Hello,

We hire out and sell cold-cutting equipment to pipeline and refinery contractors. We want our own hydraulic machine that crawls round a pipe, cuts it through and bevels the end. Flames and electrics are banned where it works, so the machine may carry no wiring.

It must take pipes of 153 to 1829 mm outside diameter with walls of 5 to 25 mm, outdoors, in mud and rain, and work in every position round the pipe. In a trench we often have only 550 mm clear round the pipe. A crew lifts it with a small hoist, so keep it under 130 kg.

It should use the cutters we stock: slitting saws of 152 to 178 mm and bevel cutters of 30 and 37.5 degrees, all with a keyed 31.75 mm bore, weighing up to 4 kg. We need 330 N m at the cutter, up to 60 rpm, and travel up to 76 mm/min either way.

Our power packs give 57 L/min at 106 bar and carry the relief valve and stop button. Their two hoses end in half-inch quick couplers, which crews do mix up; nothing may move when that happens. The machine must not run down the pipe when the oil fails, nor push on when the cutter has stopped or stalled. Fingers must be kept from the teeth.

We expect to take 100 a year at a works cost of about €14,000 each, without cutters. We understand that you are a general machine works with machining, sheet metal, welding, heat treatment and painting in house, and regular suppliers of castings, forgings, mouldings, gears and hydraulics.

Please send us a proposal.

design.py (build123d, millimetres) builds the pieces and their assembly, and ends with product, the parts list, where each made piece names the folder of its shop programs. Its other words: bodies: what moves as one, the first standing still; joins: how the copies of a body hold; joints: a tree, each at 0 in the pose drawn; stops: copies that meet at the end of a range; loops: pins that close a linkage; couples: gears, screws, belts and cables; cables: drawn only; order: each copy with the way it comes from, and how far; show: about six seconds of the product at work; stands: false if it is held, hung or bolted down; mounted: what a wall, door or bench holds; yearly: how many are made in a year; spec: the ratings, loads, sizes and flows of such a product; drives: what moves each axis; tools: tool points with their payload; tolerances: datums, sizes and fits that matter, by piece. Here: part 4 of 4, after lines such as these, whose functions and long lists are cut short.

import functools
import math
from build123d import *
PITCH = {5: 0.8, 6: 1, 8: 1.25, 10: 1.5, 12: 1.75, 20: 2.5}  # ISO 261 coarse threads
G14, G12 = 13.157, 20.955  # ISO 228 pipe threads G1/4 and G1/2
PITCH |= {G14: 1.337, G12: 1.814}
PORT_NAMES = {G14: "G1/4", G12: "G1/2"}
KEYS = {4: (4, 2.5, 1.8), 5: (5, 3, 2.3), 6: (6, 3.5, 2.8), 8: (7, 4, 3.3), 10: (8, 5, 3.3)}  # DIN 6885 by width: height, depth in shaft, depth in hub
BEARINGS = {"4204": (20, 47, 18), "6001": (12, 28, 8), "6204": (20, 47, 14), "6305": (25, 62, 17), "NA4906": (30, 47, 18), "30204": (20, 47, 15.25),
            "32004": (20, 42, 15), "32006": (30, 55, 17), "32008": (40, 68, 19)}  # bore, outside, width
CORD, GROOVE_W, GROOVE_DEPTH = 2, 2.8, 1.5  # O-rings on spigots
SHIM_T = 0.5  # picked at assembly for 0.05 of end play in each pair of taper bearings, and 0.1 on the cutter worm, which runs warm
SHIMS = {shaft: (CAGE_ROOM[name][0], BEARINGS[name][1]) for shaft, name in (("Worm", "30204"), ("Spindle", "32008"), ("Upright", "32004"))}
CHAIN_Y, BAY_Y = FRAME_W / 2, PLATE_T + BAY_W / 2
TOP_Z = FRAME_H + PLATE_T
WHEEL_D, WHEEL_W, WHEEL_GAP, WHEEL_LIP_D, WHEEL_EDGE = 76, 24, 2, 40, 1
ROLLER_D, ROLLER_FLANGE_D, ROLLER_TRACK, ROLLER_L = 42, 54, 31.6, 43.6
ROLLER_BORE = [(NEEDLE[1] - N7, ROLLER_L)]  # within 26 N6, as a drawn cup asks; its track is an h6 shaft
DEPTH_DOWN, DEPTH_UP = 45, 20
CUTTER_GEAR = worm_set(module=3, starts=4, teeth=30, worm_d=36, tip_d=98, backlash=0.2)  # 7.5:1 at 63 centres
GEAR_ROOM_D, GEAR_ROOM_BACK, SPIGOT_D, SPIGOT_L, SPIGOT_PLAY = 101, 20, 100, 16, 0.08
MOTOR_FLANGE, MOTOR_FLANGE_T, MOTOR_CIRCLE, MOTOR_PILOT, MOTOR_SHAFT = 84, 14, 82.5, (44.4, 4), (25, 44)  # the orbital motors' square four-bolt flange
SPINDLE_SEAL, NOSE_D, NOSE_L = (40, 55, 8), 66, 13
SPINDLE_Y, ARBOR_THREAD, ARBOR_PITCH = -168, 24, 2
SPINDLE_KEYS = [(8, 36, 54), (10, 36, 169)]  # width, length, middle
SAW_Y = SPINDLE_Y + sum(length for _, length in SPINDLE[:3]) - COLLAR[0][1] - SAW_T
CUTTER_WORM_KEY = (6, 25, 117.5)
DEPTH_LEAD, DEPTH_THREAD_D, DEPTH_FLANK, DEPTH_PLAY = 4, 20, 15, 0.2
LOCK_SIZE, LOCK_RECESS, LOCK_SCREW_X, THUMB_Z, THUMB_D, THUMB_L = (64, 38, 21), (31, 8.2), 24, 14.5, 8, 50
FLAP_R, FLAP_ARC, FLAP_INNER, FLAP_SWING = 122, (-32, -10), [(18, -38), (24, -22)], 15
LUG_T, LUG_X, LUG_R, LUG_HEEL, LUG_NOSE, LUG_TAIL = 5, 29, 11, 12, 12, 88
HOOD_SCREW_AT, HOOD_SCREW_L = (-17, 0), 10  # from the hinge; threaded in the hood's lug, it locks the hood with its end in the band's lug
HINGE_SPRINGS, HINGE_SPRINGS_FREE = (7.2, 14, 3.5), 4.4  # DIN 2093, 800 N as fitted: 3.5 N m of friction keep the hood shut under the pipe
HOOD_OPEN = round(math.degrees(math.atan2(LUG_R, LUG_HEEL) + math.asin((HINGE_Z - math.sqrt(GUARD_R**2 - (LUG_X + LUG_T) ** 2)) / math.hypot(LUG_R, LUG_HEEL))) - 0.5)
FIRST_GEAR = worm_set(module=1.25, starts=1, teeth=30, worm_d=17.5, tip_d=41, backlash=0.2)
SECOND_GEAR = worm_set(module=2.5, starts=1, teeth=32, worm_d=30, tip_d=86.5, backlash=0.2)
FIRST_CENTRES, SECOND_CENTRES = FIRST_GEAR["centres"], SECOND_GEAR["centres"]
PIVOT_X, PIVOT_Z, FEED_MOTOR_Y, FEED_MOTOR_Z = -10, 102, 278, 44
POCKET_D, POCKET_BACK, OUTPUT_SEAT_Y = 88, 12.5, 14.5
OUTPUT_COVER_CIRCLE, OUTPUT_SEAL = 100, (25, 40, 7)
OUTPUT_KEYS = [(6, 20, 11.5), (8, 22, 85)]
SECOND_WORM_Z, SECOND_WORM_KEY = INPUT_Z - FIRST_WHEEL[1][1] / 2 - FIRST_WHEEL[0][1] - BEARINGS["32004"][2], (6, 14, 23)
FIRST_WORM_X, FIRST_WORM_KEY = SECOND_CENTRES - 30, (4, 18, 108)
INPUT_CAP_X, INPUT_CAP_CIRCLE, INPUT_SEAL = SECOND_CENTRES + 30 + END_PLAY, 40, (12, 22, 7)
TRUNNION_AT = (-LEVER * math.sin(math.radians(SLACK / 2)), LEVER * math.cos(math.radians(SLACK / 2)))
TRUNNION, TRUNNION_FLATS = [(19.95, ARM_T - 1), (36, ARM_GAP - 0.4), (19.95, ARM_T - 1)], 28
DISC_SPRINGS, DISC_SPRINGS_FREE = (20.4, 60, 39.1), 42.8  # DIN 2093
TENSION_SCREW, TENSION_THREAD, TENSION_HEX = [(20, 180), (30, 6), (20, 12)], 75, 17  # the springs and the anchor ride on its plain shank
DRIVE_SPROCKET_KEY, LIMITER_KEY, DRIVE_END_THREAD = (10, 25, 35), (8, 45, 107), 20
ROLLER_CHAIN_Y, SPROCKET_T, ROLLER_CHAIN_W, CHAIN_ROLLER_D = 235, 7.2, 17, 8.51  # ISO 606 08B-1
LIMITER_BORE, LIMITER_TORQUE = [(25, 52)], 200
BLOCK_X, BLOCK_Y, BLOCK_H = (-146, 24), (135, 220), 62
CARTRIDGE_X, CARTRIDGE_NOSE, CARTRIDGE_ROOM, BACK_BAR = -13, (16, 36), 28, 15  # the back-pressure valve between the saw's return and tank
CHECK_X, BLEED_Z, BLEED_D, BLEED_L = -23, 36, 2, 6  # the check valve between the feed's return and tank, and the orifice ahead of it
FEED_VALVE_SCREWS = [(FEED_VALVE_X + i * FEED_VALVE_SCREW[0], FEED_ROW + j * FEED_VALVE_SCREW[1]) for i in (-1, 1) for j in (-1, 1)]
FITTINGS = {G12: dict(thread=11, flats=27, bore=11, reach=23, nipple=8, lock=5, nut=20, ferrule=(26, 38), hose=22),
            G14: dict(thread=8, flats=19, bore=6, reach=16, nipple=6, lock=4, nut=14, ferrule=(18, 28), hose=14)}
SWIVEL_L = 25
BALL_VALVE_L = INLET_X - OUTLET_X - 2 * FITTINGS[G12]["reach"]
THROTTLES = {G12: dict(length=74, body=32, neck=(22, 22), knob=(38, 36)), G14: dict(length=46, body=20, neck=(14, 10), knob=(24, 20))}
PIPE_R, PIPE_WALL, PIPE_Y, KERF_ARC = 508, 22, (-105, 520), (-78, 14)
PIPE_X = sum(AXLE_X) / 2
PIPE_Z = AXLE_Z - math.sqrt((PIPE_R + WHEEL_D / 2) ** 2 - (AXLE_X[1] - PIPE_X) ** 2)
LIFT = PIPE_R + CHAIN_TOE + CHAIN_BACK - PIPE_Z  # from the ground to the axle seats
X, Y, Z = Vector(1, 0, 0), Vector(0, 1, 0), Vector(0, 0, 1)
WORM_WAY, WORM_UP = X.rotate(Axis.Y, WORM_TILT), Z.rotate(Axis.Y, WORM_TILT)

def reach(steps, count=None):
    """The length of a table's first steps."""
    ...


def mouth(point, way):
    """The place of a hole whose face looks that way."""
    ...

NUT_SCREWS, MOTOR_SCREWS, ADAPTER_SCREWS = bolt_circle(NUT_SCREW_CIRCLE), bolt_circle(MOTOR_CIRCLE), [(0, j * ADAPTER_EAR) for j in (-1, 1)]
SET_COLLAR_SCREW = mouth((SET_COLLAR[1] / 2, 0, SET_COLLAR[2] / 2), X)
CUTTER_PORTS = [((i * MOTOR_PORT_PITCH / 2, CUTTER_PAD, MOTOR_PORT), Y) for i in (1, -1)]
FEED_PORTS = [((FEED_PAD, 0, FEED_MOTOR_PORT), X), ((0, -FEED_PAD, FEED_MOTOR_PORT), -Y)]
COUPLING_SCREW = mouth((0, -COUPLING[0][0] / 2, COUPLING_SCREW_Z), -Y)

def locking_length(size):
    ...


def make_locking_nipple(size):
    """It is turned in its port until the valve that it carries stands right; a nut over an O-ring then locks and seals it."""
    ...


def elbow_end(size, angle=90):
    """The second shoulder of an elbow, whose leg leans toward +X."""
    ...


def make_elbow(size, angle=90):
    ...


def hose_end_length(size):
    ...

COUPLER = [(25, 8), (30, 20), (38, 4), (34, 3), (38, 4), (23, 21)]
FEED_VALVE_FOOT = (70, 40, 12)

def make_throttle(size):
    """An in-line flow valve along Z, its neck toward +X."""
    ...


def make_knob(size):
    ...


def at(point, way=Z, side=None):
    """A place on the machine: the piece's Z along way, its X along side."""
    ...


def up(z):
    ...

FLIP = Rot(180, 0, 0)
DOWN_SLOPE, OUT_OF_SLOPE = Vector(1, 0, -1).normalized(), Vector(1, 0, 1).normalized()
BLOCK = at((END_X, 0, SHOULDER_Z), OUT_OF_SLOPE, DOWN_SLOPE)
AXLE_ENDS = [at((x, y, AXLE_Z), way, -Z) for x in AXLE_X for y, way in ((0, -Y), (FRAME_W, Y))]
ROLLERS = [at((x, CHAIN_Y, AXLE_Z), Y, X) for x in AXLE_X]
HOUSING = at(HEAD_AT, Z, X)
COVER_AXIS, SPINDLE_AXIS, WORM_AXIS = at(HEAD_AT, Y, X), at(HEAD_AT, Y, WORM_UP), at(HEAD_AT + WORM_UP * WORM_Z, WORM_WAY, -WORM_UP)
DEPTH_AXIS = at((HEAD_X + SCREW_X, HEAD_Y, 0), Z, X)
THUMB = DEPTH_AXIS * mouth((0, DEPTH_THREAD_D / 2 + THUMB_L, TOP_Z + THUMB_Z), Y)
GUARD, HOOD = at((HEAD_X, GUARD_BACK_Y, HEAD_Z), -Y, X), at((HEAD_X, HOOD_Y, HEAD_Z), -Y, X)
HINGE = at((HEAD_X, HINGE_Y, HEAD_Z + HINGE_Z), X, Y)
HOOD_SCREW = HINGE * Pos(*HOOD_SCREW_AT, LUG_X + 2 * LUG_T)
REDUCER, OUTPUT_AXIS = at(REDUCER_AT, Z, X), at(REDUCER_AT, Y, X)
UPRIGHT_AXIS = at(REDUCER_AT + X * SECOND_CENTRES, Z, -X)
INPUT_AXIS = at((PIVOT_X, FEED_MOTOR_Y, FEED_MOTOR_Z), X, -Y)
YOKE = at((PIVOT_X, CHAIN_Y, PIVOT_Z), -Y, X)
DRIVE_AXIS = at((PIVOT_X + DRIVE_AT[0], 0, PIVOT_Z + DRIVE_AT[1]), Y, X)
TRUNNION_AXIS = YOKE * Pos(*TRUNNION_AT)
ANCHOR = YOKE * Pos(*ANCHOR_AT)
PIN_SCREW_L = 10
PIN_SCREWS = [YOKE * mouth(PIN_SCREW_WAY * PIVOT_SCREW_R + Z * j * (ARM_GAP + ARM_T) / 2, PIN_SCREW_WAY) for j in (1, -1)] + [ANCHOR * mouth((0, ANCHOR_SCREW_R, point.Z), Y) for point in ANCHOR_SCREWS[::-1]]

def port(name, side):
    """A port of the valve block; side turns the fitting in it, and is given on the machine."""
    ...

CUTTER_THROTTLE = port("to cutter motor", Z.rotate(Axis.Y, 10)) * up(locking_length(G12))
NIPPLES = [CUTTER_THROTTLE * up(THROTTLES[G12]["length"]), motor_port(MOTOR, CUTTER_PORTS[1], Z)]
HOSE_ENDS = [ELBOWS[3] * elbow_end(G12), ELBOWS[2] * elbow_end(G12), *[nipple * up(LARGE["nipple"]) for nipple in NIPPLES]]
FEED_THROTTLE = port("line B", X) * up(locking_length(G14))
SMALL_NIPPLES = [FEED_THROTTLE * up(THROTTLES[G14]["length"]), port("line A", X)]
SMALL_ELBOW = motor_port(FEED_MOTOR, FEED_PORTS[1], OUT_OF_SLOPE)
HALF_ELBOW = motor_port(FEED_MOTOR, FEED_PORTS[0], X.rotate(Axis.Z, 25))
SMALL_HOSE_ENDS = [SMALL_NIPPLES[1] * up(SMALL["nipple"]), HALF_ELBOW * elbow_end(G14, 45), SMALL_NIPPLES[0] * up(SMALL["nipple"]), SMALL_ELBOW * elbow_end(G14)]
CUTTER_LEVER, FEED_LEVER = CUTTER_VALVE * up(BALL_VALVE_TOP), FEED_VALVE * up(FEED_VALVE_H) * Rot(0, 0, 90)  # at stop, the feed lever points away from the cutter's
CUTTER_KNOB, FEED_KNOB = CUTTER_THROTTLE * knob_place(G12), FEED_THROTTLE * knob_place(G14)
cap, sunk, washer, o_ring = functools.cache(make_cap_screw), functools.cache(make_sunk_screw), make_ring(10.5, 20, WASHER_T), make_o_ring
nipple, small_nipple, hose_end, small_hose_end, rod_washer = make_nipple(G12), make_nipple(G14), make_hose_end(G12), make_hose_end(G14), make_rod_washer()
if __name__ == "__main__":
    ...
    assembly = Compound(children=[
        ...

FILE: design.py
        *[BLOCK * Pos(x, y, BLOCK_H + FEED_VALVE_FOOT[2]) * cap(5, 20) for x, y in FEED_VALVE_SCREWS],  # Feed valve screw
        port("to cutter motor", Z) * make_locking_nipple(G12),  # Locking nipple-1
        *[place * nipple for place in NIPPLES],  # Nipple
        CUTTER_THROTTLE * make_throttle(G12),  # Cutter throttle-1
        CUTTER_KNOB * make_knob(G12),  # Cutter knob-1
        *[place * hose_end for place in HOSE_ENDS],  # Hose end
        port("line B", X) * make_locking_nipple(G14),  # Small locking nipple-1
        *[place * small_nipple for place in SMALL_NIPPLES],  # Small nipple
        FEED_THROTTLE * make_throttle(G14),  # Feed throttle-1
        FEED_KNOB * make_knob(G14),  # Feed knob-1
        SMALL_ELBOW * make_elbow(G14),  # Small elbow-1
        HALF_ELBOW * make_elbow(G14, 45),  # Half elbow-1
        *[place * small_hose_end for place in SMALL_HOSE_ENDS],  # Small hose end
    ])


# ================================================================ the product
def copies(name, *numbers):
    return [f"{name}-{k}" for k in numbers or (1,)]


def each(name, count):
    return copies(name, *range(1, count + 1))


def one(*names):
    return [f"{name}-1" for name in names]


def made(name, material, finish):
    return {name: {"folder": name.lower().replace(" ", "_"), "material": material, "finish": finish}}


def bought(names, what, finish="blackened steel", **more):
    return {name: {"bought": what, "finish": finish, **more} for name in names.split(", ")}


def thread(size, male, place=Location(), pitch=None, length=None):
    """A thread at a shoulder that looks along the place's Z: a male one stands out of it, a female one goes into it."""
    length = length or FITTINGS[size]["thread"] + (not male)
    return {"male": male, "d": size, "pitch": pitch or PITCH[size], "from": list(place.position), "to": list((place * up(length if male else -length)).position)}


def hinge(name, on, moves, place, kind="hinge", **more):
    return {"name": name, "type": kind, "on": on, "moves": moves, "at": list(place.position), "axis": list(place.z_axis.direction), **more}


def put(names, way=Z, travel=60, **more):
    return {"put": [names] if isinstance(names, str) else names, "from": list(way), "travel": travel, **more}


def first(name):
    return {"put": [name] if isinstance(name, str) else name}


def moved_in(name, *path):
    return {"put": [name] if isinstance(name, str) else name, "path": [list(move) for move in path]}


def screwed_in(name, place, travel, lead):
    return put(name, place.z_axis.direction, travel, lead=lead, at=list(place.position))


def group(name, *steps):
    return {"group": name, "steps": list(steps)}


def hose(size, start, via, end):
    """From one ferrule's mouth to the other's, through points on the carriage."""
    (body0, place0), (body1, place1) = [(body, place * up(hose_end_length(size))) for body, place in (start, end)]
    return {"d": FITTINGS[size]["hose"], "finish": "black rubber",
            "through": [[body0, list(place0.position), list(place0.z_axis.direction)], *[["carriage", list(Vector(point) + Z * LIFT), list(Vector(way).normalized())] for point, way in via],
                        [body1, list(place1.position), list(-place1.z_axis.direction)]]}


def flow(start, end):
    return {"of": "hydraulic oil", "bar": SUPPLY_BAR, "in": list(start.position), "out": list(end.position), "bore": 9}


SUPPLY_BAR, SPINDLE_TORQUE, CHAIN_TENSION = 106, 330, 12000
YELLOW, RED, BRIGHT, ZINC, BRASS = "#f2e62a paint", "#dc1420 paint", "steel", "zinc steel", "brass"
S235, C45, CRMO, MNCR, BRONZE, ALUMINIUM = "mild steel S235", "steel C45", "alloy steel 42CrMo4", "case-hardening steel 16MnCr5", "phosphor bronze", "aluminium 6061-T6"
S690, SHAFTING, IRON = "structural steel S690QL", "hardened shaft steel", "ductile iron"
STEEL = {"material": C45}
MALE_FOOT, FEMALE_FOOT = [{size: thread(size, male, FLIP) for size in FITTINGS} for male in (True, False)]

# Both gearboxes are filled with polyglycol gear oil, ISO VG 460, through their plugs, the cutter's with 0.24 L: up to its level plug with the saw pointing down; it isn't drawn
PIECES = {}
for piece in ("Front plate", "Rear plate", "Front inner plate", "Rear inner plate", "Front floor", "Rear floor", "Shroud", "Valve plate", "Deck", "Top plate", "Rear cover", "Rod boss"):
    PIECES |= made(piece, S235, YELLOW)
for piece in ("Guard back", "Guard band", "Guard baffle", "Band lug", "Hood face", "Hood skirt", "Hood lug", "Flap", "Flap skirt"):
    PIECES |= made(piece, S235, RED)
for piece, material, finish in [
    ("Axle block", C45, ZINC), ("Wheel", CRMO, BRIGHT), ("Chain roller", CRMO, "blackened steel"), ("Guide rod", SHAFTING, BRIGHT),
    ("Depth screw", CRMO, "blackened steel"), ("Depth nut", BRONZE, "bronze"), ("Depth lock", C45, "blackened steel"),
    ("Cutter housing", IRON, YELLOW), ("Spindle cover", C45, "blackened steel"), ("Spindle", CRMO, BRIGHT), ("Saw collar", C45, BRIGHT),
    ("Arbor washer", CRMO, BRIGHT), ("Motor adapter", ALUMINIUM, "aluminium"), ("Coupling sleeve", C45, BRIGHT),
    ("Reducer housing", ALUMINIUM, YELLOW), ("Output cover", ALUMINIUM, "aluminium"), ("Top cap", ALUMINIUM, "aluminium"), ("Input cap", ALUMINIUM, "aluminium"),
    ("Foot cap", ALUMINIUM, "aluminium"), ("First worm", MNCR, BRIGHT), ("Second worm", MNCR, BRIGHT),
    ("Output shaft", CRMO, BRIGHT), ("Motor bracket", ALUMINIUM, "aluminium"),
    ("Front arm", S690, ZINC), ("Rear arm", S690, ZINC), ("Yoke tie", C45, ZINC), ("Anchor", C45, ZINC), ("Trunnion nut", CRMO, "blackened steel"), ("Tension screw", CRMO, "blackened steel"),
    ("Drive shaft", CRMO, "blackened steel"), ("Pivot pin", CRMO, "blackened steel"), ("Drive sprocket", CRMO, "blackened steel"), ("Shaft spacer", C45, "blackened steel"), ("Valve block", ALUMINIUM, "aluminium"),
    ("Anchor pin", CRMO, "blackened steel")]:
    PIECES |= made(piece, material, finish)

for table in [
    bought("Pipe", "steel line pipe 1016 x 22", "#7a5244 paint", material=S235),
    bought("Wrap chain", "high-strength back-bending inverted-tooth chain, centre guide, 12.7 mm pitch x 28, 60 kN, with joining pin", grams=5200, **STEEL),
    bought("Roller chain", "roller chain 08B-1, 36 links", grams=320, **STEEL),
    bought("Saw", "HSS slitting saw 177.8 x 4.76 x 31.75, 36 teeth", BRIGHT, material="tool steel O1"),
    bought("Cutter motor, Cutter motor shaft", "orbital hydraulic motor 63 cm3, 900 rpm, 90 N m at 106 bar, with high-pressure shaft seal for 150 bar", "black paint", material="cast iron"),
    bought("Cutter worm", "worm shaft DIN 3975, module 3, 4 starts, 36 pitch diameter, case-hardened and ground", BRIGHT, material=MNCR),
    bought("Cutter worm wheel", "throated worm wheel DIN 3975, module 3, 30 teeth, for 4 starts at 63 centres, bore 36", "bronze", material=BRONZE),
    bought("First worm wheel", "throated worm wheel DIN 3975, module 1.25, 30 teeth, for 1 start at 27.5 centres, bore 20", "bronze", material=BRONZE),
    bought("Second worm wheel", "throated worm wheel DIN 3975, module 2.5, 32 teeth, for 1 start at 55 centres, bore 28", "bronze", material=BRONZE),
    bought("Feed motor, Feed motor shaft", "orbital hydraulic motor 20 cm3, 1000 rpm, 25 N m at 106 bar, with high-pressure shaft seal for 150 bar", "black paint", material="cast iron"),
    bought("Feed coupling", "flexible jaw coupling with spacer, 30 x 94, keyed bores 12 / 16, 12 N m", "aluminium", material=ALUMINIUM, threads=[thread(6, False, COUPLING_SCREW, length=9)]),
    bought("Small sprocket", "sprocket 08B-1, 12 teeth, bore 20, hub 35 x 23, hardened", **STEEL),
    bought("Torque limiter, Large sprocket", f"friction torque limiter 70 x 52, bore 25, with hardened plate wheel 08B-1, 24 teeth, set to {LIMITER_TORQUE} N m", **STEEL),
    bought("Wheel bearing inner, Wheel bearing outer", "sealed double-row ball bearing 4204-2RS, 20 x 47 x 18", material="bearing steel 100Cr6"),
    bought("Back bearing inner, Back bearing outer", "BEARING 6204"),
    bought("Drive bearing inner, Drive bearing outer", "sealed needle bearing NA4906-2RS, 30 x 47 x 18", BRIGHT, material="bearing steel 100Cr6"),
    bought("Drive washer", "hardened thrust washer AS4565, 45 x 65 x 1", BRIGHT, material="bearing steel 100Cr6"),
    bought("Output bearing inner, Output bearing outer", "ball bearing 6305, 25 x 62 x 17", BRIGHT, material="bearing steel 100Cr6"),
    bought("Input bearing inner, Input bearing outer", "BEARING 6001", BRIGHT),
    *[bought(f"{place} bearing cone, {place} bearing cup", "taper roller bearing {}, {} x {} x {}".format(name, *BEARINGS[name]), BRIGHT, material="bearing steel 100Cr6")
      for place, name in (("Worm", "30204"), ("Upright", "32004"), ("Rear", "32006"), ("Front", "32008"))],
    bought("Needle bearing", "sealed needle bearing HK2020-2RS", BRIGHT, material="bearing steel 100Cr6"),
    *[bought(f"{shaft} shim", "housing shim ring {} x {} x {}".format(*size, SHIM_T), BRIGHT, **STEEL) for shaft, size in SHIMS.items()],
    bought("Guide bush", "PTFE-lined wrapped bush 20 x 23 x 30", "bronze", material=BRONZE),
    bought("Thrust washer", "bronze thrust washer 20 x 30 x 1.5", "bronze", material=BRONZE),
    bought("Roller pin", "hardened and ground shaft 20 h6 x 100", BRIGHT, material="bearing steel 100Cr6"),
    *[bought(name, "double-lip shaft seal {} x {} x {}".format(*size), "black rubber", material=f"rubber {compound}")
      for name, size, compound in (("Spindle seal", SPINDLE_SEAL, "FKM"), ("Output seal", OUTPUT_SEAL, "NBR"), ("Input seal", INPUT_SEAL, "NBR"))],
    *[bought(f"{name} O-ring", f"ORING {seat - 2 * GROOVE_DEPTH:g}x{CORD}", "black rubber", material=f"rubber {compound}")
      for name, seat, compound in (("Cover", SPIGOT_D, "FKM"), ("Adapter", 47, "FKM"), ("Output", POCKET_D, "NBR"), ("Upright", 42, "NBR"), ("Input", 28, "NBR"))],
    *[bought(name, f"parallel key DIN 6885 A {key[0]} x {KEYS[key[0]][0]} x {key[1]}", BRIGHT, **STEEL)
      for name, key in (("Arbor key", SPINDLE_KEYS[0]), ("Cutter wheel key", SPINDLE_KEYS[1]), ("Worm key", CUTTER_WORM_KEY), ("Coupling key", FIRST_WORM_KEY),
                        ("First wheel key", SECOND_WORM_KEY), ("Small sprocket key", OUTPUT_KEYS[0]), ("Second wheel key", OUTPUT_KEYS[1]),
                        ("Drive sprocket key", DRIVE_SPROCKET_KEY), ("Limiter key", LIMITER_KEY))],
    bought("Top screw, End screw with thread lock", "ISO4762 M10x20"), bought("Slot screw", "ISO4762 M12x25"), bought("Rod screw", "ISO4762 M10x30"), bought("Axle screw", "ISO4762 M10x40"),
    bought("Cover screw, Adapter screw, Feed motor screw", "ISO4762 M8x25"), bought("Block screw", "ISO4762 M8x60"), bought("Reducer bolt", "ISO4017 M10x25", ZINC),
    bought("Lock screw, Nut screw", "ISO4762 M6x20"), bought("Hinge screw", "ISO4762 M6x25", RED), bought("Hood screw with locking patch", f"ISO4762 M6x{HOOD_SCREW_L}"), bought("Output cover screw", "ISO4762 M6x16"),
    bought("Input cap screw, Top cap screw", "ISO4762 M5x16"), bought("Feed valve screw", "ISO4762 M5x20"),
    bought("Rod foot screw, Cutter motor screw", "ISO10642 M10x25"), bought("Tie screw", "ISO10642 M10x30"), bought("Floor screw", "ISO10642 M8x25"), bought("Foot cap screw", "ISO10642 M5x12"),
    bought("Rear cover screw", "ISO7380 M10x12"), bought("Flap screw with locking patch", "ISO7380 M5x8", RED), bought("Set screw", "ISO4026 M6x6"),
    bought("Wheel bolt with thread lock", "ISO4017 M10x20"), bought("Rod foot bolt", "ISO4017 M10x20", ZINC), bought("Pin screw with thread lock", f"ISO4026 M6x{PIN_SCREW_L}"),
    bought("Hinge springs", f"stack of four disc springs DIN 2093 A14, 800 N, {HINGE_SPRINGS_FREE} free", RED, material="spring steel"),
    bought("Hinge nut", "ISO7040 M6", RED), bought("Slot nut", "ISO4032 M12"), bought("Arbor nut", f"ISO4032 M{ARBOR_THREAD}x{ARBOR_PITCH}", "chrome"),
    bought("Top washer, Rod foot washer, Reducer washer", "ISO7089 M10"), bought("Slot washer", "ISO7089 M12"), bought("Roller washer, Tension washer", "ISO7089 M20"),
    bought("Wheel washer", "washer DIN 7349 M10", **STEEL), bought("End washer", "washer ISO 7093 M10", **STEEL), bought("Rod washer", "spherical washer with seat DIN 6319 C and D, M10", **STEEL),
    bought("Set collar", "set collar DIN 705 A 20", threads=[thread(6, False, SET_COLLAR_SCREW, length=6)], **STEEL),
    bought("Disc springs", f"stack of twelve disc springs DIN 2093 60 x 20.4 x 3, 34.7 kN, {DISC_SPRINGS_FREE} free", material="spring steel"),
    bought("Thumb screw", f"knurled thumb screw M{THUMB_D} x {THUMB_L}", threads=[thread(THUMB_D, True, FLIP, length=THUMB_L)], **STEEL),
    bought("Plug", "screw plug DIN 908 G1/4 with seal", ZINC, threads=[MALE_FOOT[G14]], **STEEL),
    bought("Relief plug", "gearbox pressure relief plug G1/4, opens at 0.5 bar", BRASS, material="brass C360", threads=[MALE_FOOT[G14]]),
    bought("Check valve", "screw-in check valve G1/4, 20 L/min, 500 bar", threads=[MALE_FOOT[G14]], **STEEL),
    bought("Bleed orifice with thread lock", f"orifice screw M5 x {BLEED_L}, bore {BLEED_D}", threads=[thread(5, True, FLIP, length=BLEED_L)], **STEEL),
    bought("Back-pressure valve", f"relief valve cartridge G1/2 with seals, 60 L/min, 350 bar on both ports, set to {BACK_BAR} bar", ZINC, threads=[MALE_FOOT[G12]], **STEEL),
    bought("Quick coupler", "hydraulic quick coupler 1/2 inch, male half, G1/2", "chrome", threads=[MALE_FOOT[G12]], **STEEL),
    bought("Swivel adapter", "swivel adapter G1/2 male to female", ZINC, threads=[MALE_FOOT[G12], thread(G12, False, up(SWIVEL_L))], **STEEL),
    bought("Elbow", "adjustable elbow G1/2, yellow zinc", BRASS, threads=[MALE_FOOT[G12], thread(G12, True, elbow_end(G12))], **STEEL),
    bought("Small elbow", "adjustable elbow G1/4", ZINC, threads=[MALE_FOOT[G14], thread(G14, True, elbow_end(G14))], **STEEL),
    bought("Half elbow", "adjustable 45 degree elbow G1/4", ZINC, threads=[MALE_FOOT[G14], thread(G14, True, elbow_end(G14, 45))], **STEEL),
    *[bought(name, f"hex nipple {PORT_NAMES[size]}", ZINC, threads=[MALE_FOOT[size], thread(size, True, up(FITTINGS[size]["nipple"]))], **STEEL)
      for name, size in (("Nipple", G12), ("Small nipple", G14))],
    *[bought(name, f"adjustable nipple {PORT_NAMES[size]} with lock nut and O-ring", ZINC, threads=[MALE_FOOT[size], thread(size, True, up(locking_length(size)))], **STEEL)
      for name, size in (("Locking nipple", G12), ("Small locking nipple", G14))],
    *[bought(name, f"crimped hose end with swivel nut {PORT_NAMES[size]}", ZINC, threads=[FEMALE_FOOT[size]], **STEEL)
      for name, size in (("Hose end", G12), ("Small hose end", G14))],
    bought("Cutter valve, Cutter lever", "high-pressure ball valve G1/2, 500 bar", "chrome", **STEEL),
    bought("Feed valve, Feed lever", "rotary directional valve 4/3, manifold mounted, with detents and port O-rings, 250 bar", "chrome", **STEEL),
    bought("Cutter throttle, Cutter knob", "pressure-compensated flow control valve G1/2, 250 bar, 2 to 30 L/min", "black paint", **STEEL),
    bought("Feed throttle, Feed knob", "needle throttle valve G1/4, 350 bar, 12 L/min at 8 bar", "black paint", **STEEL)]:
    PIECES |= table
for piece, threads in {
    "Cutter motor": [thread(G12, False, mouth(*hole)) for hole in CUTTER_PORTS] + [thread(10, False, mouth((x, y, 0), -Z), length=MOTOR_FLANGE_T + 2) for x, y in MOTOR_SCREWS],
    "Tension screw": [thread(20, True, length=TENSION_THREAD)],
    "Trunnion nut": [thread(20, False, mouth((TRUNNION_FLATS / 2, 0, reach(TRUNNION) / 2), X), length=TRUNNION_FLATS)],
    "Feed motor": [thread(G14, False, mouth(*hole)) for hole in FEED_PORTS],
    "Cutter valve": [thread(G12, False, mouth(way * BALL_VALVE_L / 2, way)) for way in (X, -X)],
    "Cutter throttle": [FEMALE_FOOT[G12], thread(G12, False, up(THROTTLES[G12]["length"]))],
    "Feed throttle": [FEMALE_FOOT[G14], thread(G14, False, up(THROTTLES[G14]["length"]))]}.items():
    PIECES[piece]["threads"] = threads
for piece, grams in {"Cutter motor": 5600, "Feed motor": 1900, "Cutter knob": 60, "Feed knob": 20, "Cutter lever": 45, "Feed lever": 40}.items():
    PIECES[piece]["grams"] = grams

BODIES = {
    "pipe": one("Pipe"),
    "head": one("Cutter housing", "Depth nut", "Plug", "Relief plug", "Motor adapter", "Worm shim", "Spindle shim", "Cutter motor", "Front bearing cup", "Rear bearing cup", "Spindle cover", "Cover O-ring", "Spindle seal",
                "Guard back", "Guard band", "Guard baffle") + each("Guide bush", 8) + each("Nut screw", 4) + each("Worm bearing cup", 2) + each("Cutter motor screw", 4) + each("Cover screw", 4) + each("Band lug", 2)
            + each("Adapter O-ring", 2) + each("Adapter screw", 2) + copies("Swivel adapter", 3) + copies("Elbow", 3) + copies("Nipple", 2) + copies("Hose end", 2, 4),
    "spindle": one("Spindle", "Arbor key", "Cutter wheel key", "Cutter worm wheel", "Front bearing cone", "Rear bearing cone", "Saw", "Arbor washer", "Arbor nut") + each("Saw collar", 2),
    "cutter worm": one("Cutter worm", "Worm key", "Coupling sleeve", "Set screw", "Cutter motor shaft") + each("Worm bearing cone", 2),
    "depth screw": one("Depth screw") + each("Thrust washer", 2),
    "thumb screw": one("Thumb screw"),
    "hood screw": one("Hood screw with locking patch"),
    "hood": one("Hood face") + each("Hood skirt", 2) + each("Hood lug", 2) + each("Hinge screw", 2) + each("Hinge springs", 2) + each("Hinge nut", 2) + each("Flap screw with locking patch", 4),
    "right flap": one("Flap", "Flap skirt"),
    "left flap": copies("Flap", 2) + copies("Flap skirt", 2),
    "first worm": one("First worm", "Coupling key", "Feed coupling", "Feed motor shaft") + each("Input bearing inner", 2) + copies("Set screw", 3),
    "second worm": one("Second worm", "First wheel key", "First worm wheel") + each("Upright bearing cone", 2),
    "output shaft": one("Output shaft", "Small sprocket key", "Second wheel key", "Second worm wheel", "Output bearing inner", "Back bearing inner", "Small sprocket"),
    "yoke": one("Front arm", "Rear arm", "Yoke tie", "Roller chain") + each("Tie screw", 2) + each("Pivot pin", 2) + each("Pin screw with thread lock", 2) + each("Drive bearing outer", 2) + each("Drive washer", 2),
    "trunnion": one("Trunnion nut"),
    "tension screw": one("Tension screw", "Disc springs", "Tension washer", "Set collar") + copies("Set screw", 2),
    "anchor": one("Anchor") + each("Anchor pin", 2) + copies("Pin screw with thread lock", 3, 4),
    "drive shaft": one("Drive shaft", "Drive sprocket", "Drive sprocket key", "Shaft spacer", "Limiter key", "Torque limiter", "End washer", "End screw with thread lock") + each("Drive bearing inner", 2),
    "large sprocket": one("Large sprocket"),
    **{f"wheel {k}": copies("Wheel", k) + copies("Wheel bearing outer", k) for k in range(1, 5)},
    **{f"roller {k}": copies("Chain roller", k) + copies("Needle bearing", 2 * k - 1, 2 * k) for k in (1, 2)},
    **{name.lower(): one(name) for name in ("Cutter lever", "Feed lever", "Cutter knob", "Feed knob")},
}
CARRIAGE = {"Deck": 4, "Top washer": 6, "Top screw": 6, "Rear cover screw": 4, "Axle block": 4, "Axle screw": 8, "Wheel bearing inner": 4, "Wheel washer": 4, "Wheel bolt with thread lock": 4,
            "Roller pin": 2, "Roller washer": 4, "Guide rod": 4, "Rod foot screw": 2, "Rod foot washer": 2, "Rod foot bolt": 2, "Rod boss": 4, "Rod washer": 4, "Rod screw": 4, "Lock screw": 2,
            "Reducer washer": 4, "Reducer bolt": 4, "Floor screw": 2, "Input bearing outer": 2, "Input cap screw": 4, "Upright bearing cup": 2, "Top cap screw": 4, "Output cover screw": 4, "Feed motor screw": 2, "Block screw": 3,
            "Quick coupler": 2, "Swivel adapter": 2, "Feed valve screw": 4, "Nipple": 1, "Small nipple": 2, "Small hose end": 4, "Foot cap screw": 4, "Upright O-ring": 2, "Slot washer": 2}
BODIES["carriage"] = (one("Front plate", "Rear plate", "Front inner plate", "Rear inner plate", "Front floor", "Rear floor", "Shroud", "Valve plate", "Top plate", "Rear cover", "Depth lock", "Wrap chain",
                          "Reducer housing", "Input cap", "Input O-ring", "Input seal", "Top cap", "Foot cap", "Output bearing outer", "Back bearing outer", "Output cover", "Output O-ring", "Output seal",
                          "Upright shim", "Motor bracket", "Feed motor", "Valve block", "Cutter valve", "Feed valve", "Cutter throttle", "Feed throttle", "Back-pressure valve", "Small elbow", "Half elbow",
                          "Slot screw", "Slot nut", "Check valve", "Bleed orifice with thread lock", "Locking nipple", "Small locking nipple")
                      + [name for piece, count in CARRIAGE.items() for name in each(piece, count)] + copies("Plug", 2, 3, 4) + copies("Elbow", 1, 2, 4) + copies("Hose end", 1, 3))

WELDS = [  # MAG fillet welds
    ("Front plate-1", "Front floor-1"), ("Rear plate-1", "Rear floor-1"), ("Front inner plate-1", "Front floor-1"), ("Rear inner plate-1", "Rear floor-1"),
    *[("Shroud-1", other) for other in one("Front plate", "Rear plate", "Front inner plate", "Rear inner plate", "Front floor", "Rear floor")],
    *[("Valve plate-1", other) for other in one("Rear plate", "Front inner plate", "Rear inner plate", "Front floor", "Rear floor")],
    *[(deck, other) for deck in copies("Deck", 1, 2) for other in one("Front plate", "Front inner plate")],
    *[(deck, other) for deck in copies("Deck", 3, 4) for other in one("Rear plate", "Rear inner plate")],
    ("Guard band-1", "Guard back-1"), ("Guard baffle-1", "Guard band-1"),
    *[pair for k in (1, 2) for pair in ((f"Band lug-{k}", "Guard band-1"), (f"Hood lug-{k}", "Hood face-1"), (f"Hood skirt-{k}", "Hood face-1"), (f"Flap skirt-{k}", f"Flap-{k}"))]]
PRESSED = [
    *[pair for k in range(1, 5) for pair in ((f"Wheel bearing outer-{k}", f"Wheel-{k}"), (f"Roller pin-{(k + 1) // 2}", f"Axle block-{k}"),
                                             (f"Needle bearing-{k}", f"Chain roller-{(k + 1) // 2}"))],
    *[(bush, "Cutter housing-1") for bush in each("Guide bush", 8)],
    ("Worm bearing cone-2", "Cutter worm-1"), ("Input bearing inner-2", "First worm-1"), ("Upright bearing cone-1", "Second worm-1"),
    *[(other, "Drive shaft-1") for other in each("Drive bearing inner", 2) + one("Drive sprocket")], ("Small sprocket-1", "Output shaft-1"),
    ("Front bearing cone-1", "Spindle-1"), ("Rear bearing cone-1", "Spindle-1"), ("Cutter worm wheel-1", "Spindle-1"),
    ("Output bearing inner-1", "Output shaft-1"), ("Back bearing inner-1", "Output shaft-1"), ("Second worm wheel-1", "Output shaft-1"), ("First worm wheel-1", "Second worm-1"),
    ("Spindle seal-1", "Spindle cover-1"), ("Output seal-1", "Output cover-1"), ("Input seal-1", "Input cap-1")]

SCREW_TURN = 360 / DEPTH_LEAD  # degrees of the depth screw for a millimetre
WHEEL_RATIO = 2 * PIPE_R / WHEEL_D
SLACK_TURN = 2 * TRUNNION_AT[0] / PITCH[20] * 360
JOINTS = [
    hinge("orbit", "pipe", "carriage", at((PIPE_X, CHAIN_Y, PIPE_Z), Y)),  # no pin: the carriage rolls round the pipe on its wheels, held on by the chain
    hinge("depth", "carriage", "head", HOUSING, "slide", range=[-DEPTH_DOWN, DEPTH_UP]),
    hinge("depth screw", "carriage", "depth screw", DEPTH_AXIS * up(TOP_Z), range=[-DEPTH_DOWN * SCREW_TURN, DEPTH_UP * SCREW_TURN],
          after={"depth lock": 180, "right flap": FLAP_SWING, "left flap": FLAP_SWING}, holds_by=["Thumb screw-1", "Depth screw-1"]),
    hinge("depth lock", "carriage", "thumb screw", THUMB, "screw", pitch=PITCH[THUMB_D], range=[0, 360 * (LOCK_SIZE[1] - DEPTH_THREAD_D + 2) / 2 / PITCH[THUMB_D]], comes_out=True),
    hinge("spindle", "head", "spindle", SPINDLE_AXIS),
    hinge("cutter worm", "head", "cutter worm", WORM_AXIS),
    hinge("hood", "head", "hood", HINGE * FLIP, range=[0, HOOD_OPEN], after={"hood screw": 360 * (LUG_T + 0.5) / PITCH[6]}, holds_by=["Hood lug-1", "Band lug-1"]),
    hinge("hood screw", "hood", "hood screw", HOOD_SCREW, "screw", pitch=PITCH[6], range=[0, 360 * (HOOD_SCREW_L + 1) / PITCH[6]], comes_out=True),
    hinge("right flap", "hood", "right flap", HOOD, range=[0, FLAP_SWING], holds_by=["Flap screw with locking patch-4", "Flap-1"]),
    hinge("left flap", "hood", "left flap", HOOD * FLIP, range=[0, FLAP_SWING], holds_by=["Flap screw with locking patch-2", "Flap-2"]),
    hinge("yoke", "carriage", "yoke", YOKE),
    hinge("anchor", "carriage", "anchor", ANCHOR),
    hinge("trunnion", "yoke", "trunnion", TRUNNION_AXIS),
    hinge("chain tension", "trunnion", "tension screw", at((PIVOT_X + TRUNNION_AT[0], CHAIN_Y, PIVOT_Z + TRUNNION_AT[1]), X), "screw", pitch=PITCH[20], range=[SLACK_TURN, 0]),
    hinge("drive shaft", "yoke", "drive shaft", DRIVE_AXIS * up(CHAIN_Y)),
    # The large sprocket slips between the limiter's linings at a pull of 4.9 kN in the wrap chain.
    hinge("limiter", "drive shaft", "large sprocket", DRIVE_AXIS * up(ROLLER_CHAIN_Y), holds_by=["Large sprocket-1", "Torque limiter-1"]),
    hinge("output shaft", "carriage", "output shaft", OUTPUT_AXIS),
    hinge("second worm", "carriage", "second worm", UPRIGHT_AXIS),
    hinge("first worm", "carriage", "first worm", INPUT_AXIS * up(SECOND_CENTRES)),
    *[hinge(f"wheel {k}", "carriage", f"wheel {k}", at(end.position - Z * LIFT, Y)) for k, end in enumerate([end * up(WHEEL_GAP + WHEEL_W / 2) for end in AXLE_ENDS], 1)],
    *[hinge(f"roller {k}", "carriage", f"roller {k}", place) for k, place in enumerate(ROLLERS, 1)],
    # The cutter valve is open at 0 and shut at 90; the feed valve is shut at 0.
    hinge("cutter lever", "carriage", "cutter lever", CUTTER_LEVER, range=[0, 90], holds_by=["Cutter lever-1", "Cutter valve-1"]),
    hinge("feed lever", "carriage", "feed lever", FEED_LEVER, range=[-45, 45], holds_by=["Feed lever-1", "Feed valve-1"]),
    # Each needle screws in and out over some five turns inside its valve
    hinge("cutter speed", "carriage", "cutter knob", CUTTER_KNOB, holds_by=["Cutter knob-1", "Cutter throttle-1"]),
    hinge("feed speed", "carriage", "feed knob", FEED_KNOB, holds_by=["Feed knob-1", "Feed throttle-1"]),
]


def pair(name, k=1, rings=("inner", "outer")):
    return [f"{name} bearing {ring}-{k}" for ring in rings]


TAPER = ("cone", "cup")
INWARD = [-Y, Y]
ORDER = [
    first("Pipe-1"),
    group("guard", first("Guard back-1"), put("Guard band-1"), put("Guard baffle-1", -Y), put(each("Band lug", 2))),
    group("right flap", first("Flap-1"), put("Flap skirt-1", Y)),
    group("left flap", first("Flap-2"), put("Flap skirt-2", Y)),
    group("hood", first("Hood face-1"), put(each("Hood skirt", 2), Y), put(each("Hood lug", 2), -Y), put("@right flap", -Y), put("@left flap", -Y), put(each("Flap screw with locking patch", 4), -Y, 20)),
    *[group(f"wheel {k}", first(f"Wheel-{k}"), put(pair("Wheel", k), INWARD[(k + 1) % 2], 30)) for k in range(1, 5)],
    *[group(f"roller {k}", first(f"Chain roller-{k}"), put(f"Needle bearing-{2 * k - 1}", Y, 30), put(f"Needle bearing-{2 * k}", -Y, 30)) for k in (1, 2)],
    *[group(f"axle {k}", first(f"Axle block-{2 * k - 1}"), put(f"Roller pin-{k}", Y), put(f"Roller washer-{2 * k - 1}", Y, 90), put(f"@roller {k}", Y, 90), put(f"Roller washer-{2 * k}", Y), put(f"Axle block-{2 * k}", Y),
            *[step for j, way in zip((2 * k - 1, 2 * k), INWARD) for step in (put(f"@wheel {j}", way, 30), put(f"Wheel washer-{j}", way, 20), put(f"Wheel bolt with thread lock-{j}", way, 30))]) for k in (1, 2)],
    group("first worm", first("First worm-1"), put(pair("Input", 2), X, 80)),
    group("input cap", first("Input cap-1"), put("Input seal-1", X, 20), put("Input O-ring-1", -X, 20)),
    group("second worm", first("Second worm-1"), put("First wheel key-1", -X, 20), put("First worm wheel-1", -Z), put(pair("Upright", 1, TAPER), -Z, 30)),
    group("top cap", first("Top cap-1"), put("Upright O-ring-1", -Z, 20)),
    group("foot cap", first("Foot cap-1"), put("Upright O-ring-2", Z, 20)),
    group("output cover", first("Output cover-1"), put("Output seal-1", -Y, 20), put("Output O-ring-1", Y, 20)),
    group("output shaft", first("Output shaft-1"), put("Second wheel key-1", X, 20), put("Second worm wheel-1", Y), put(pair("Back"), Y, 30), put(pair("Output"), -Y),
          put("@output cover", -Y), put("Small sprocket key-1", X, 60), put("Small sprocket-1", -Y, 30)),
    # A throated wheel goes in first, and its worm is then screwed past it into the far bearing.
    group("reducer", first("Reducer housing-1"), put(pair("Input", 1), X, 80), put("@output shaft", -Y, 90), put(each("Output cover screw", 4), -Y, 40),
          screwed_in("@second worm", UPRIGHT_AXIS * FLIP, 150, SECOND_GEAR["lead"]), put("@foot cap", -Z, 20), put(each("Foot cap screw", 4), -Z, 20),
          put(pair("Upright", 2, TAPER), Z, 40), put("Upright shim-1", Z, 20), put("@top cap", Z, 20), put(each("Top cap screw", 4), Z, 20),
          screwed_in("@first worm", INPUT_AXIS, 80, FIRST_GEAR["lead"]), put("@input cap", X, 70), put(each("Input cap screw", 4), X, 20),
          put("Plug-2", Z, 20), put("Coupling key-1", -Y, 20)),
    group("feed motor", first("Motor bracket-1"), put(one("Feed motor", "Feed motor shaft"), X), put(each("Feed motor screw", 2), X, 120), put("Small elbow-1", Y, 20)),
    group("drive shaft", first("Drive shaft-1"), put("Drive sprocket key-1", X, 20), put("Drive sprocket-1", Y, 125), put("Drive washer-1", -Y, 30), put("Drive washer-2", Y, 95),
          put(pair("Drive", 1), -Y, 20), put(pair("Drive", 2), Y, 95), put("Shaft spacer-1", Y, 80)),
    group("tension screw", first("Tension screw-1"), put("Disc springs-1", X, 190), put("Tension washer-1", X, 190), put("Anchor-1", X, 190), put("Set collar-1", X, 140), put("Set screw-2", Z, 20)),
    group("yoke", first("Front arm-1"), put("Yoke tie-1", Y), put("Tie screw-1", -Y, 40), put("@drive shaft", Y), put("Trunnion nut-1", Y), put("Rear arm-1", Y, 100), put("Tie screw-2", Y, 40),
          put("Limiter key-1", X, 20), put("@tension screw", -X)),
    group("cutter worm", first("Cutter worm-1"), put(pair("Worm", 2, TAPER), WORM_WAY, 70), put("Worm key-1", -WORM_UP, 20),
          put("Coupling sleeve-1", WORM_WAY, 40), put("Set screw-1", (WORM_AXIS * mouth((0, 0, 0), Y)).z_axis.direction, 20)),
    group("head", first("Cutter housing-1"), put(copies("Guide bush", 1, 2, 3, 4), -Z, 40), put(copies("Guide bush", 5, 6, 7, 8), Z, 40), put("Depth nut-1"), put(each("Nut screw", 4)),
          put(pair("Worm", 1, TAPER), WORM_WAY, 190), put("Plug-1", WORM_WAY, 80)),
    group("spindle", first("Spindle-1"), put("Cutter wheel key-1", WORM_UP, 20), put("Cutter worm wheel-1", Y, 70), put(pair("Rear", 1, TAPER), Y, 30), put(pair("Front", 1, TAPER), -Y, 130)),
    group("spindle cover", first("Spindle cover-1"), put("Spindle seal-1", -Y, 20), put("Cover O-ring-1", Y, 20), put("Spindle shim-1", Y, 30)),
    group("cutter motor", first(one("Cutter motor", "Cutter motor shaft")), put("Adapter O-ring-2", -WORM_WAY), put("Motor adapter-1", -WORM_WAY),
          put(each("Cutter motor screw", 4), -WORM_WAY, 30), put("Adapter O-ring-1", -WORM_WAY, 70)),
    group("cutter valve", first(one("Cutter valve", "Cutter lever")), put("Elbow-1", DOWN_SLOPE, 20), put("Elbow-2", -DOWN_SLOPE, 20)),
    # Both throttles are screwed on here, where their knobs swing clear.
    group("valve block", first("Valve block-1"), put("Bleed orifice with thread lock-1", OUT_OF_SLOPE, 40), put("Check valve-1", DOWN_SLOPE, 70),
          put(copies("Plug", 3, 4), -DOWN_SLOPE, 20), put(each("Quick coupler", 2), DOWN_SLOPE, 20), put("Back-pressure valve-1", OUT_OF_SLOPE, 50),
          put(copies("Swivel adapter", 1, 2), OUT_OF_SLOPE, 20), put(one("Feed valve", "Feed lever"), OUT_OF_SLOPE, 20), put(each("Feed valve screw", 4), OUT_OF_SLOPE, 30),
          put(["Elbow-4", "Locking nipple-1"], -Y, 20), put(one("Cutter throttle", "Cutter knob"), -Y, 20), put("Nipple-1", -Y, 20),
          put(["Small locking nipple-1", "Small nipple-2"], Y, 20), put(one("Feed throttle", "Feed knob"), Y, 20), put("Small nipple-1", Y, 20)),
    group("machine",
          first("Front floor-1"), put("Front inner plate-1"), put("Front plate-1", -Y), put("Shroud-1", -X), put("Rear floor-1", -Z), put("Rear inner plate-1", Y), put("Valve plate-1", X),
          put("Rear plate-1", Y), put(each("Deck", 4)),
          moved_in("@yoke", X * 5, Z * 170), put(["Pivot pin-1", "Anchor pin-1"], -Y, 35), put(["Pivot pin-2", "Anchor pin-2"], Y, 35),
          *[moved_in(f"Pin screw with thread lock-{k}", place.z_axis.direction * 30, Z * 150) for k, place in enumerate(PIN_SCREWS, 1)],
          put("Slot washer-1", -DOWN_SLOPE, 20), put("Slot screw-1", -DOWN_SLOPE, 30), *[moved_in(name, DOWN_SLOPE * 30, Y * 30, X * 160, Z * 150) for name in ("Slot washer-2", "Slot nut-1")],
          moved_in(one("Torque limiter", "Large sprocket"), Y * 55, X * -20, Z * 150), put("End washer-1", Y, 20), put("End screw with thread lock-1", Y, 110),
          moved_in("@feed motor", X * -300, Z * 200), put(each("Floor screw", 2), -Z, 30), moved_in("Feed coupling-1", X * -200, Z * 200),
          moved_in("@reducer", X * -67, Z * 200), put(each("Reducer washer", 4), -Z, 30), put(each("Reducer bolt", 4), -Z, 40), put("Set screw-3", Z, 170),
          {"put": ["Roller chain-1"], "in_place": "threaded"},
          put("Rear cover-1"), put(each("Rear cover screw", 4), Z, 20),
          put(each("Guide rod", 4), Z, 200), put(each("Rod foot screw", 2) + each("Rod foot washer", 2), -Z, 30), put(each("Rod foot bolt", 2), -Z, 30), put("@head", Z, 190),
          put("@spindle", -Y, 130), put("@spindle cover", -Y, 130), put("@guard", -Y, 110), put(each("Cover screw", 4), -Y, 100),
          screwed_in("@cutter worm", WORM_AXIS, 190, CUTTER_GEAR["lead"]), put("Worm shim-1", WORM_WAY, 90), put("@cutter motor", WORM_WAY, 260),
          put(each("Adapter screw", 2), WORM_WAY, 190), put("Relief plug-1"),
          put("Top plate-1"), put(each("Top washer", 6) + each("Rod boss", 4), Z, 20), put(each("Top screw", 6) + each("Rod washer", 4), Z, 30), put(each("Rod screw", 4), Z, 30),
          put("Thrust washer-1", Z, 20), screwed_in("Depth screw-1", DEPTH_AXIS, 150, -DEPTH_LEAD), put("Thrust washer-2", Z, 40), put("Depth lock-1"), put(each("Lock screw", 2), Z, 30), put("Thumb screw-1", Y),
          put("@axle 1", -Z), put("@axle 2", -Z), put(each("Axle screw", 8), -Z),
          put("@valve block", OUT_OF_SLOPE), put(each("Block screw", 3), OUT_OF_SLOPE, 80), put("@cutter valve", OUT_OF_SLOPE, 80),
          put(["Swivel adapter-3", "Nipple-2"], -Y, 80), put("Elbow-3", -Y, 30), put("Half elbow-1", Z, 20),
          # The ends come crimped on their hoses
          *[put(f"Hose end-{k}", place.z_axis.direction, 60) for k, place in enumerate(HOSE_ENDS, 1)],
          *[put(f"Small hose end-{k}", place.z_axis.direction, 30) for k, place in enumerate(SMALL_HOSE_ENDS, 1)],
          moved_in("Arbor key-1", WORM_UP * 10, Y * -90), put("Saw collar-1", -Y, 90), put("Saw-1", -Y, 70), put("Saw collar-2", -Y), put("Arbor washer-1", -Y, 40), put("Arbor nut-1", -Y, 40),
          put("@hood", -Y, 90), moved_in("Hinge screw-1", X * -29, Z * 30), moved_in("Hinge screw-2", X * 29, Z * 30),
          *[put(f"Hinge {part}-{k}", way, 20) for k, way in ((1, X), (2, -X)) for part in ("springs", "nut")],
          put("Hood screw with locking patch-1", X, 20)),
    put("@machine", Z, 100),
    {"put": ["Wrap chain-1"], "in_place": "threaded"},
]
SHOW_LAP, SHOW_DEPTH = -55, 26

product = {
    "name": "Hydraulic pipe crawling cutting and bevelling machine",
    "yearly": 100,
    "pieces": PIECES,
    "bodies": BODIES,
    "joins": [[*two, "weld"] for two in WELDS] + [[*two, "press"] for two in PRESSED],
    "joints": JOINTS,
    "stops": [{"joint": "depth", "at": -DEPTH_DOWN, "between": ["Cutter housing-1", "Front floor-1"]}, {"joint": "depth", "at": DEPTH_UP, "between": ["Cutter housing-1", "Top plate-1"]},
              {"joint": "hood", "at": 0, "between": ["Hood face-1", "Guard band-1"]}, {"joint": "hood", "at": HOOD_OPEN, "between": ["Hood lug-1", "Guard band-1"]},
              {"joint": "chain tension", "at": SLACK_TURN, "between": ["Shaft spacer-1", "Rear inner plate-1"]}],
    "loops": [{"between": ["tension screw", "anchor"], "at": list(ANCHOR.position), "axis": [1, 0, 0]}],
    "couples": [
        {"follows": "cutter worm", "drive": "spindle", "ratio": -CUTTER_GEAR["teeth"] / CUTTER_GEAR["starts"], "between": ["Cutter worm-1", "Cutter worm wheel-1"]},
        {"follows": "depth", "drive": "depth screw", "ratio": 1 / SCREW_TURN, "left": True, "between": ["Depth nut-1", "Depth screw-1"]},
        {"follows": "drive shaft", "drive": "orbit", "between": ["Drive sprocket-1", "Pipe-1"], "belt": "Wrap chain-1"},
        {"follows": "output shaft", "drive": "drive shaft", "between": ["Small sprocket-1", "Large sprocket-1"], "belt": "Roller chain-1"},
        {"follows": "second worm", "drive": "output shaft", "ratio": SECOND_GEAR["teeth"], "between": ["Second worm-1", "Second worm wheel-1"]},
        {"follows": "first worm", "drive": "second worm", "ratio": -FIRST_GEAR["teeth"], "between": ["First worm-1", "First worm wheel-1"]},
        *[{"follows": f"roller {k}", "drive": "orbit", "between": [f"Chain roller-{k}", "Pipe-1"], "belt": "Wrap chain-1", "crossed": True} for k in (1, 2)]],
    # Spindle: 60 rpm from 450 motor rpm on 30 L/min. The 84 bar left to the motor stall it at 480 N m, 520 when run in, so the supply's relief valve is its limiter.
    # The wheel's flanks bear 360 MPa at the heaviest bevel cut, 180 N m, 490 at "rated" and 610 at a stall, of the 630 that 1500 hours allow.
    # In that cut the worm loses 185 W, and two laps of this pipe warm its oil by 47 to 57 K.
    # Orbit: a chain pull of 3.9 kN at up to 76 mm/min; weight and cut ask 3.3. The limiter lies after the worms, so it slips at 4.9 kN, cold or warm:
    # under the 5.4 kN that stall the saw, twice what the weight asks on the smallest pipe, and 4.1 kN in a roller chain that breaks at 17.8.
    "drives": [{"joint": "spindle", "by": ["Cutter motor-1", "Cutter motor shaft-1"], "rated": SPINDLE_TORQUE, "peak": 460, "speed": 360},
               {"joint": "orbit", "by": ["Feed motor-1", "Feed motor shaft-1"], "rated": 2000, "peak": 2500, "speed": 0.143}],
    "tools": [{"on": "Spindle-1", "at": list((SPINDLE_AXIS * up(SAW_Y)).position), "payload_kg": 4}],
    # The only supply is oil: 57 L/min at 106 bar from a separate power pack, which carries the relief valve and the stop button. There are no wires, boards or sensors.
    # Cutter: supply coupler, ball valve, flow control valve, low hose, motor, high hose, back-pressure valve, tank coupler; 1/2 inch hoses, 30 L/min at most.
    # Feed: from the cutter motor's return, at 15 bar: 4/3 valve, lines A and B (throttled), motor, and back through the 4/3 valve and the check valve to tank; 1/4 inch hoses, 12 L/min.
    # The bleed beside the feed takes 7 L/min at 15 bar. A stalled saw's motor leaks 3 L/min at most, which raise 3 bar there; the feed motor starts at 4, unloaded.
    # The motors have no drain lines: their high-pressure shaft seals see 20 to 25 bar at work, and bear the whole supply if the tank hose is left off.
    # With the two hoses swapped, the check valve and the back-pressure valve stay shut, and nothing turns.
    "cables": [hose(G12, ("carriage", HOSE_ENDS[0]), [((242, 92, 345), (-0.27, -0.54, 0.8)), ((201, 29, 372), (-0.57, -0.77, -0.27)), ((165, -15, 312), (-0.2, -0.22, -0.95))],
                    ("head", HOSE_ENDS[1])),
               hose(G12, ("carriage", HOSE_ENDS[2]), [((316, -101, 100), (0, -1, -0.25)), ((241, -176, 86), -X), ((166, -101, 96), (0, 1, 0.15))], ("head", HOSE_ENDS[3])),
               hose(G14, ("carriage", SMALL_HOSE_ENDS[0]), [((280, 335, 238), (0.25, 0, 0.95)), ((368, 333, 296), (0.95, -0.05, -0.3)), ((408, 339, 230), (-0.15, 0.2, -0.95))],
                    ("carriage", SMALL_HOSE_ENDS[1])),
               hose(G14, ("carriage", SMALL_HOSE_ENDS[2]), [((313, 394, 160), (0.8, 0.6, 0.05)), ((368, 399, 146), (0.75, -0.45, -0.45)), ((382, 353, 114), (-0.4, -0.8, -0.45))],
                    ("carriage", SMALL_HOSE_ENDS[3]))],
    "order": ORDER,

    "show": [{"move": {"cutter lever": 90, "depth lock": 180, "right flap": FLAP_SWING / 2, "left flap": FLAP_SWING / 2}, "seconds": 0.6},
             {"move": {"cutter lever": 0}, "seconds": 0.4},
             {"move": {"spindle": 540, "depth screw": -SHOW_DEPTH * SCREW_TURN}, "seconds": 1.5, "steady": True},
             {"move": {"spindle": 720, "depth lock": 0, "feed lever": 45}, "seconds": 0.5, "steady": True},
             {"move": {"spindle": 1800, "orbit": SHOW_LAP, **{f"wheel {k}": SHOW_LAP * WHEEL_RATIO for k in range(1, 5)}}, "seconds": 3, "steady": True}],
    "tolerances": {"Chain roller": {"features": [{"at": [ROLLER_BORE[0][0] / 2, 0, ROLLER_L / 2], "size": [-0.004, 0.009], "ra": 0.8}]}},
    "stands": False,
    "mounted": ["Pipe-1"],
    "spec": {"grams": 100000 + 336000, "use": "outdoor", "mates": [["Valve block-1", "G1/2"]],
             "loads": [{"in": "Valve block-1", "bar": SUPPLY_BAR}, {"in": "Spindle cover-1", "bar": 0.5}, {"joint": "spindle", "newton_metres": SPINDLE_TORQUE},
                       {"on": "Drive sprocket-1", "newtons": 2 * CHAIN_TENSION, "way": [-0.4, 0, -0.9]}],
             "flows": [flow(port("supply", Y) * up(reach(COUPLER) - 2), HOSE_ENDS[2] * up(hose_end_length(G12) - 2)),
                       flow(HOSE_ENDS[0] * up(hose_end_length(G12) - 2), port("tank", Y) * up(reach(COUPLER) - 2))]},
}
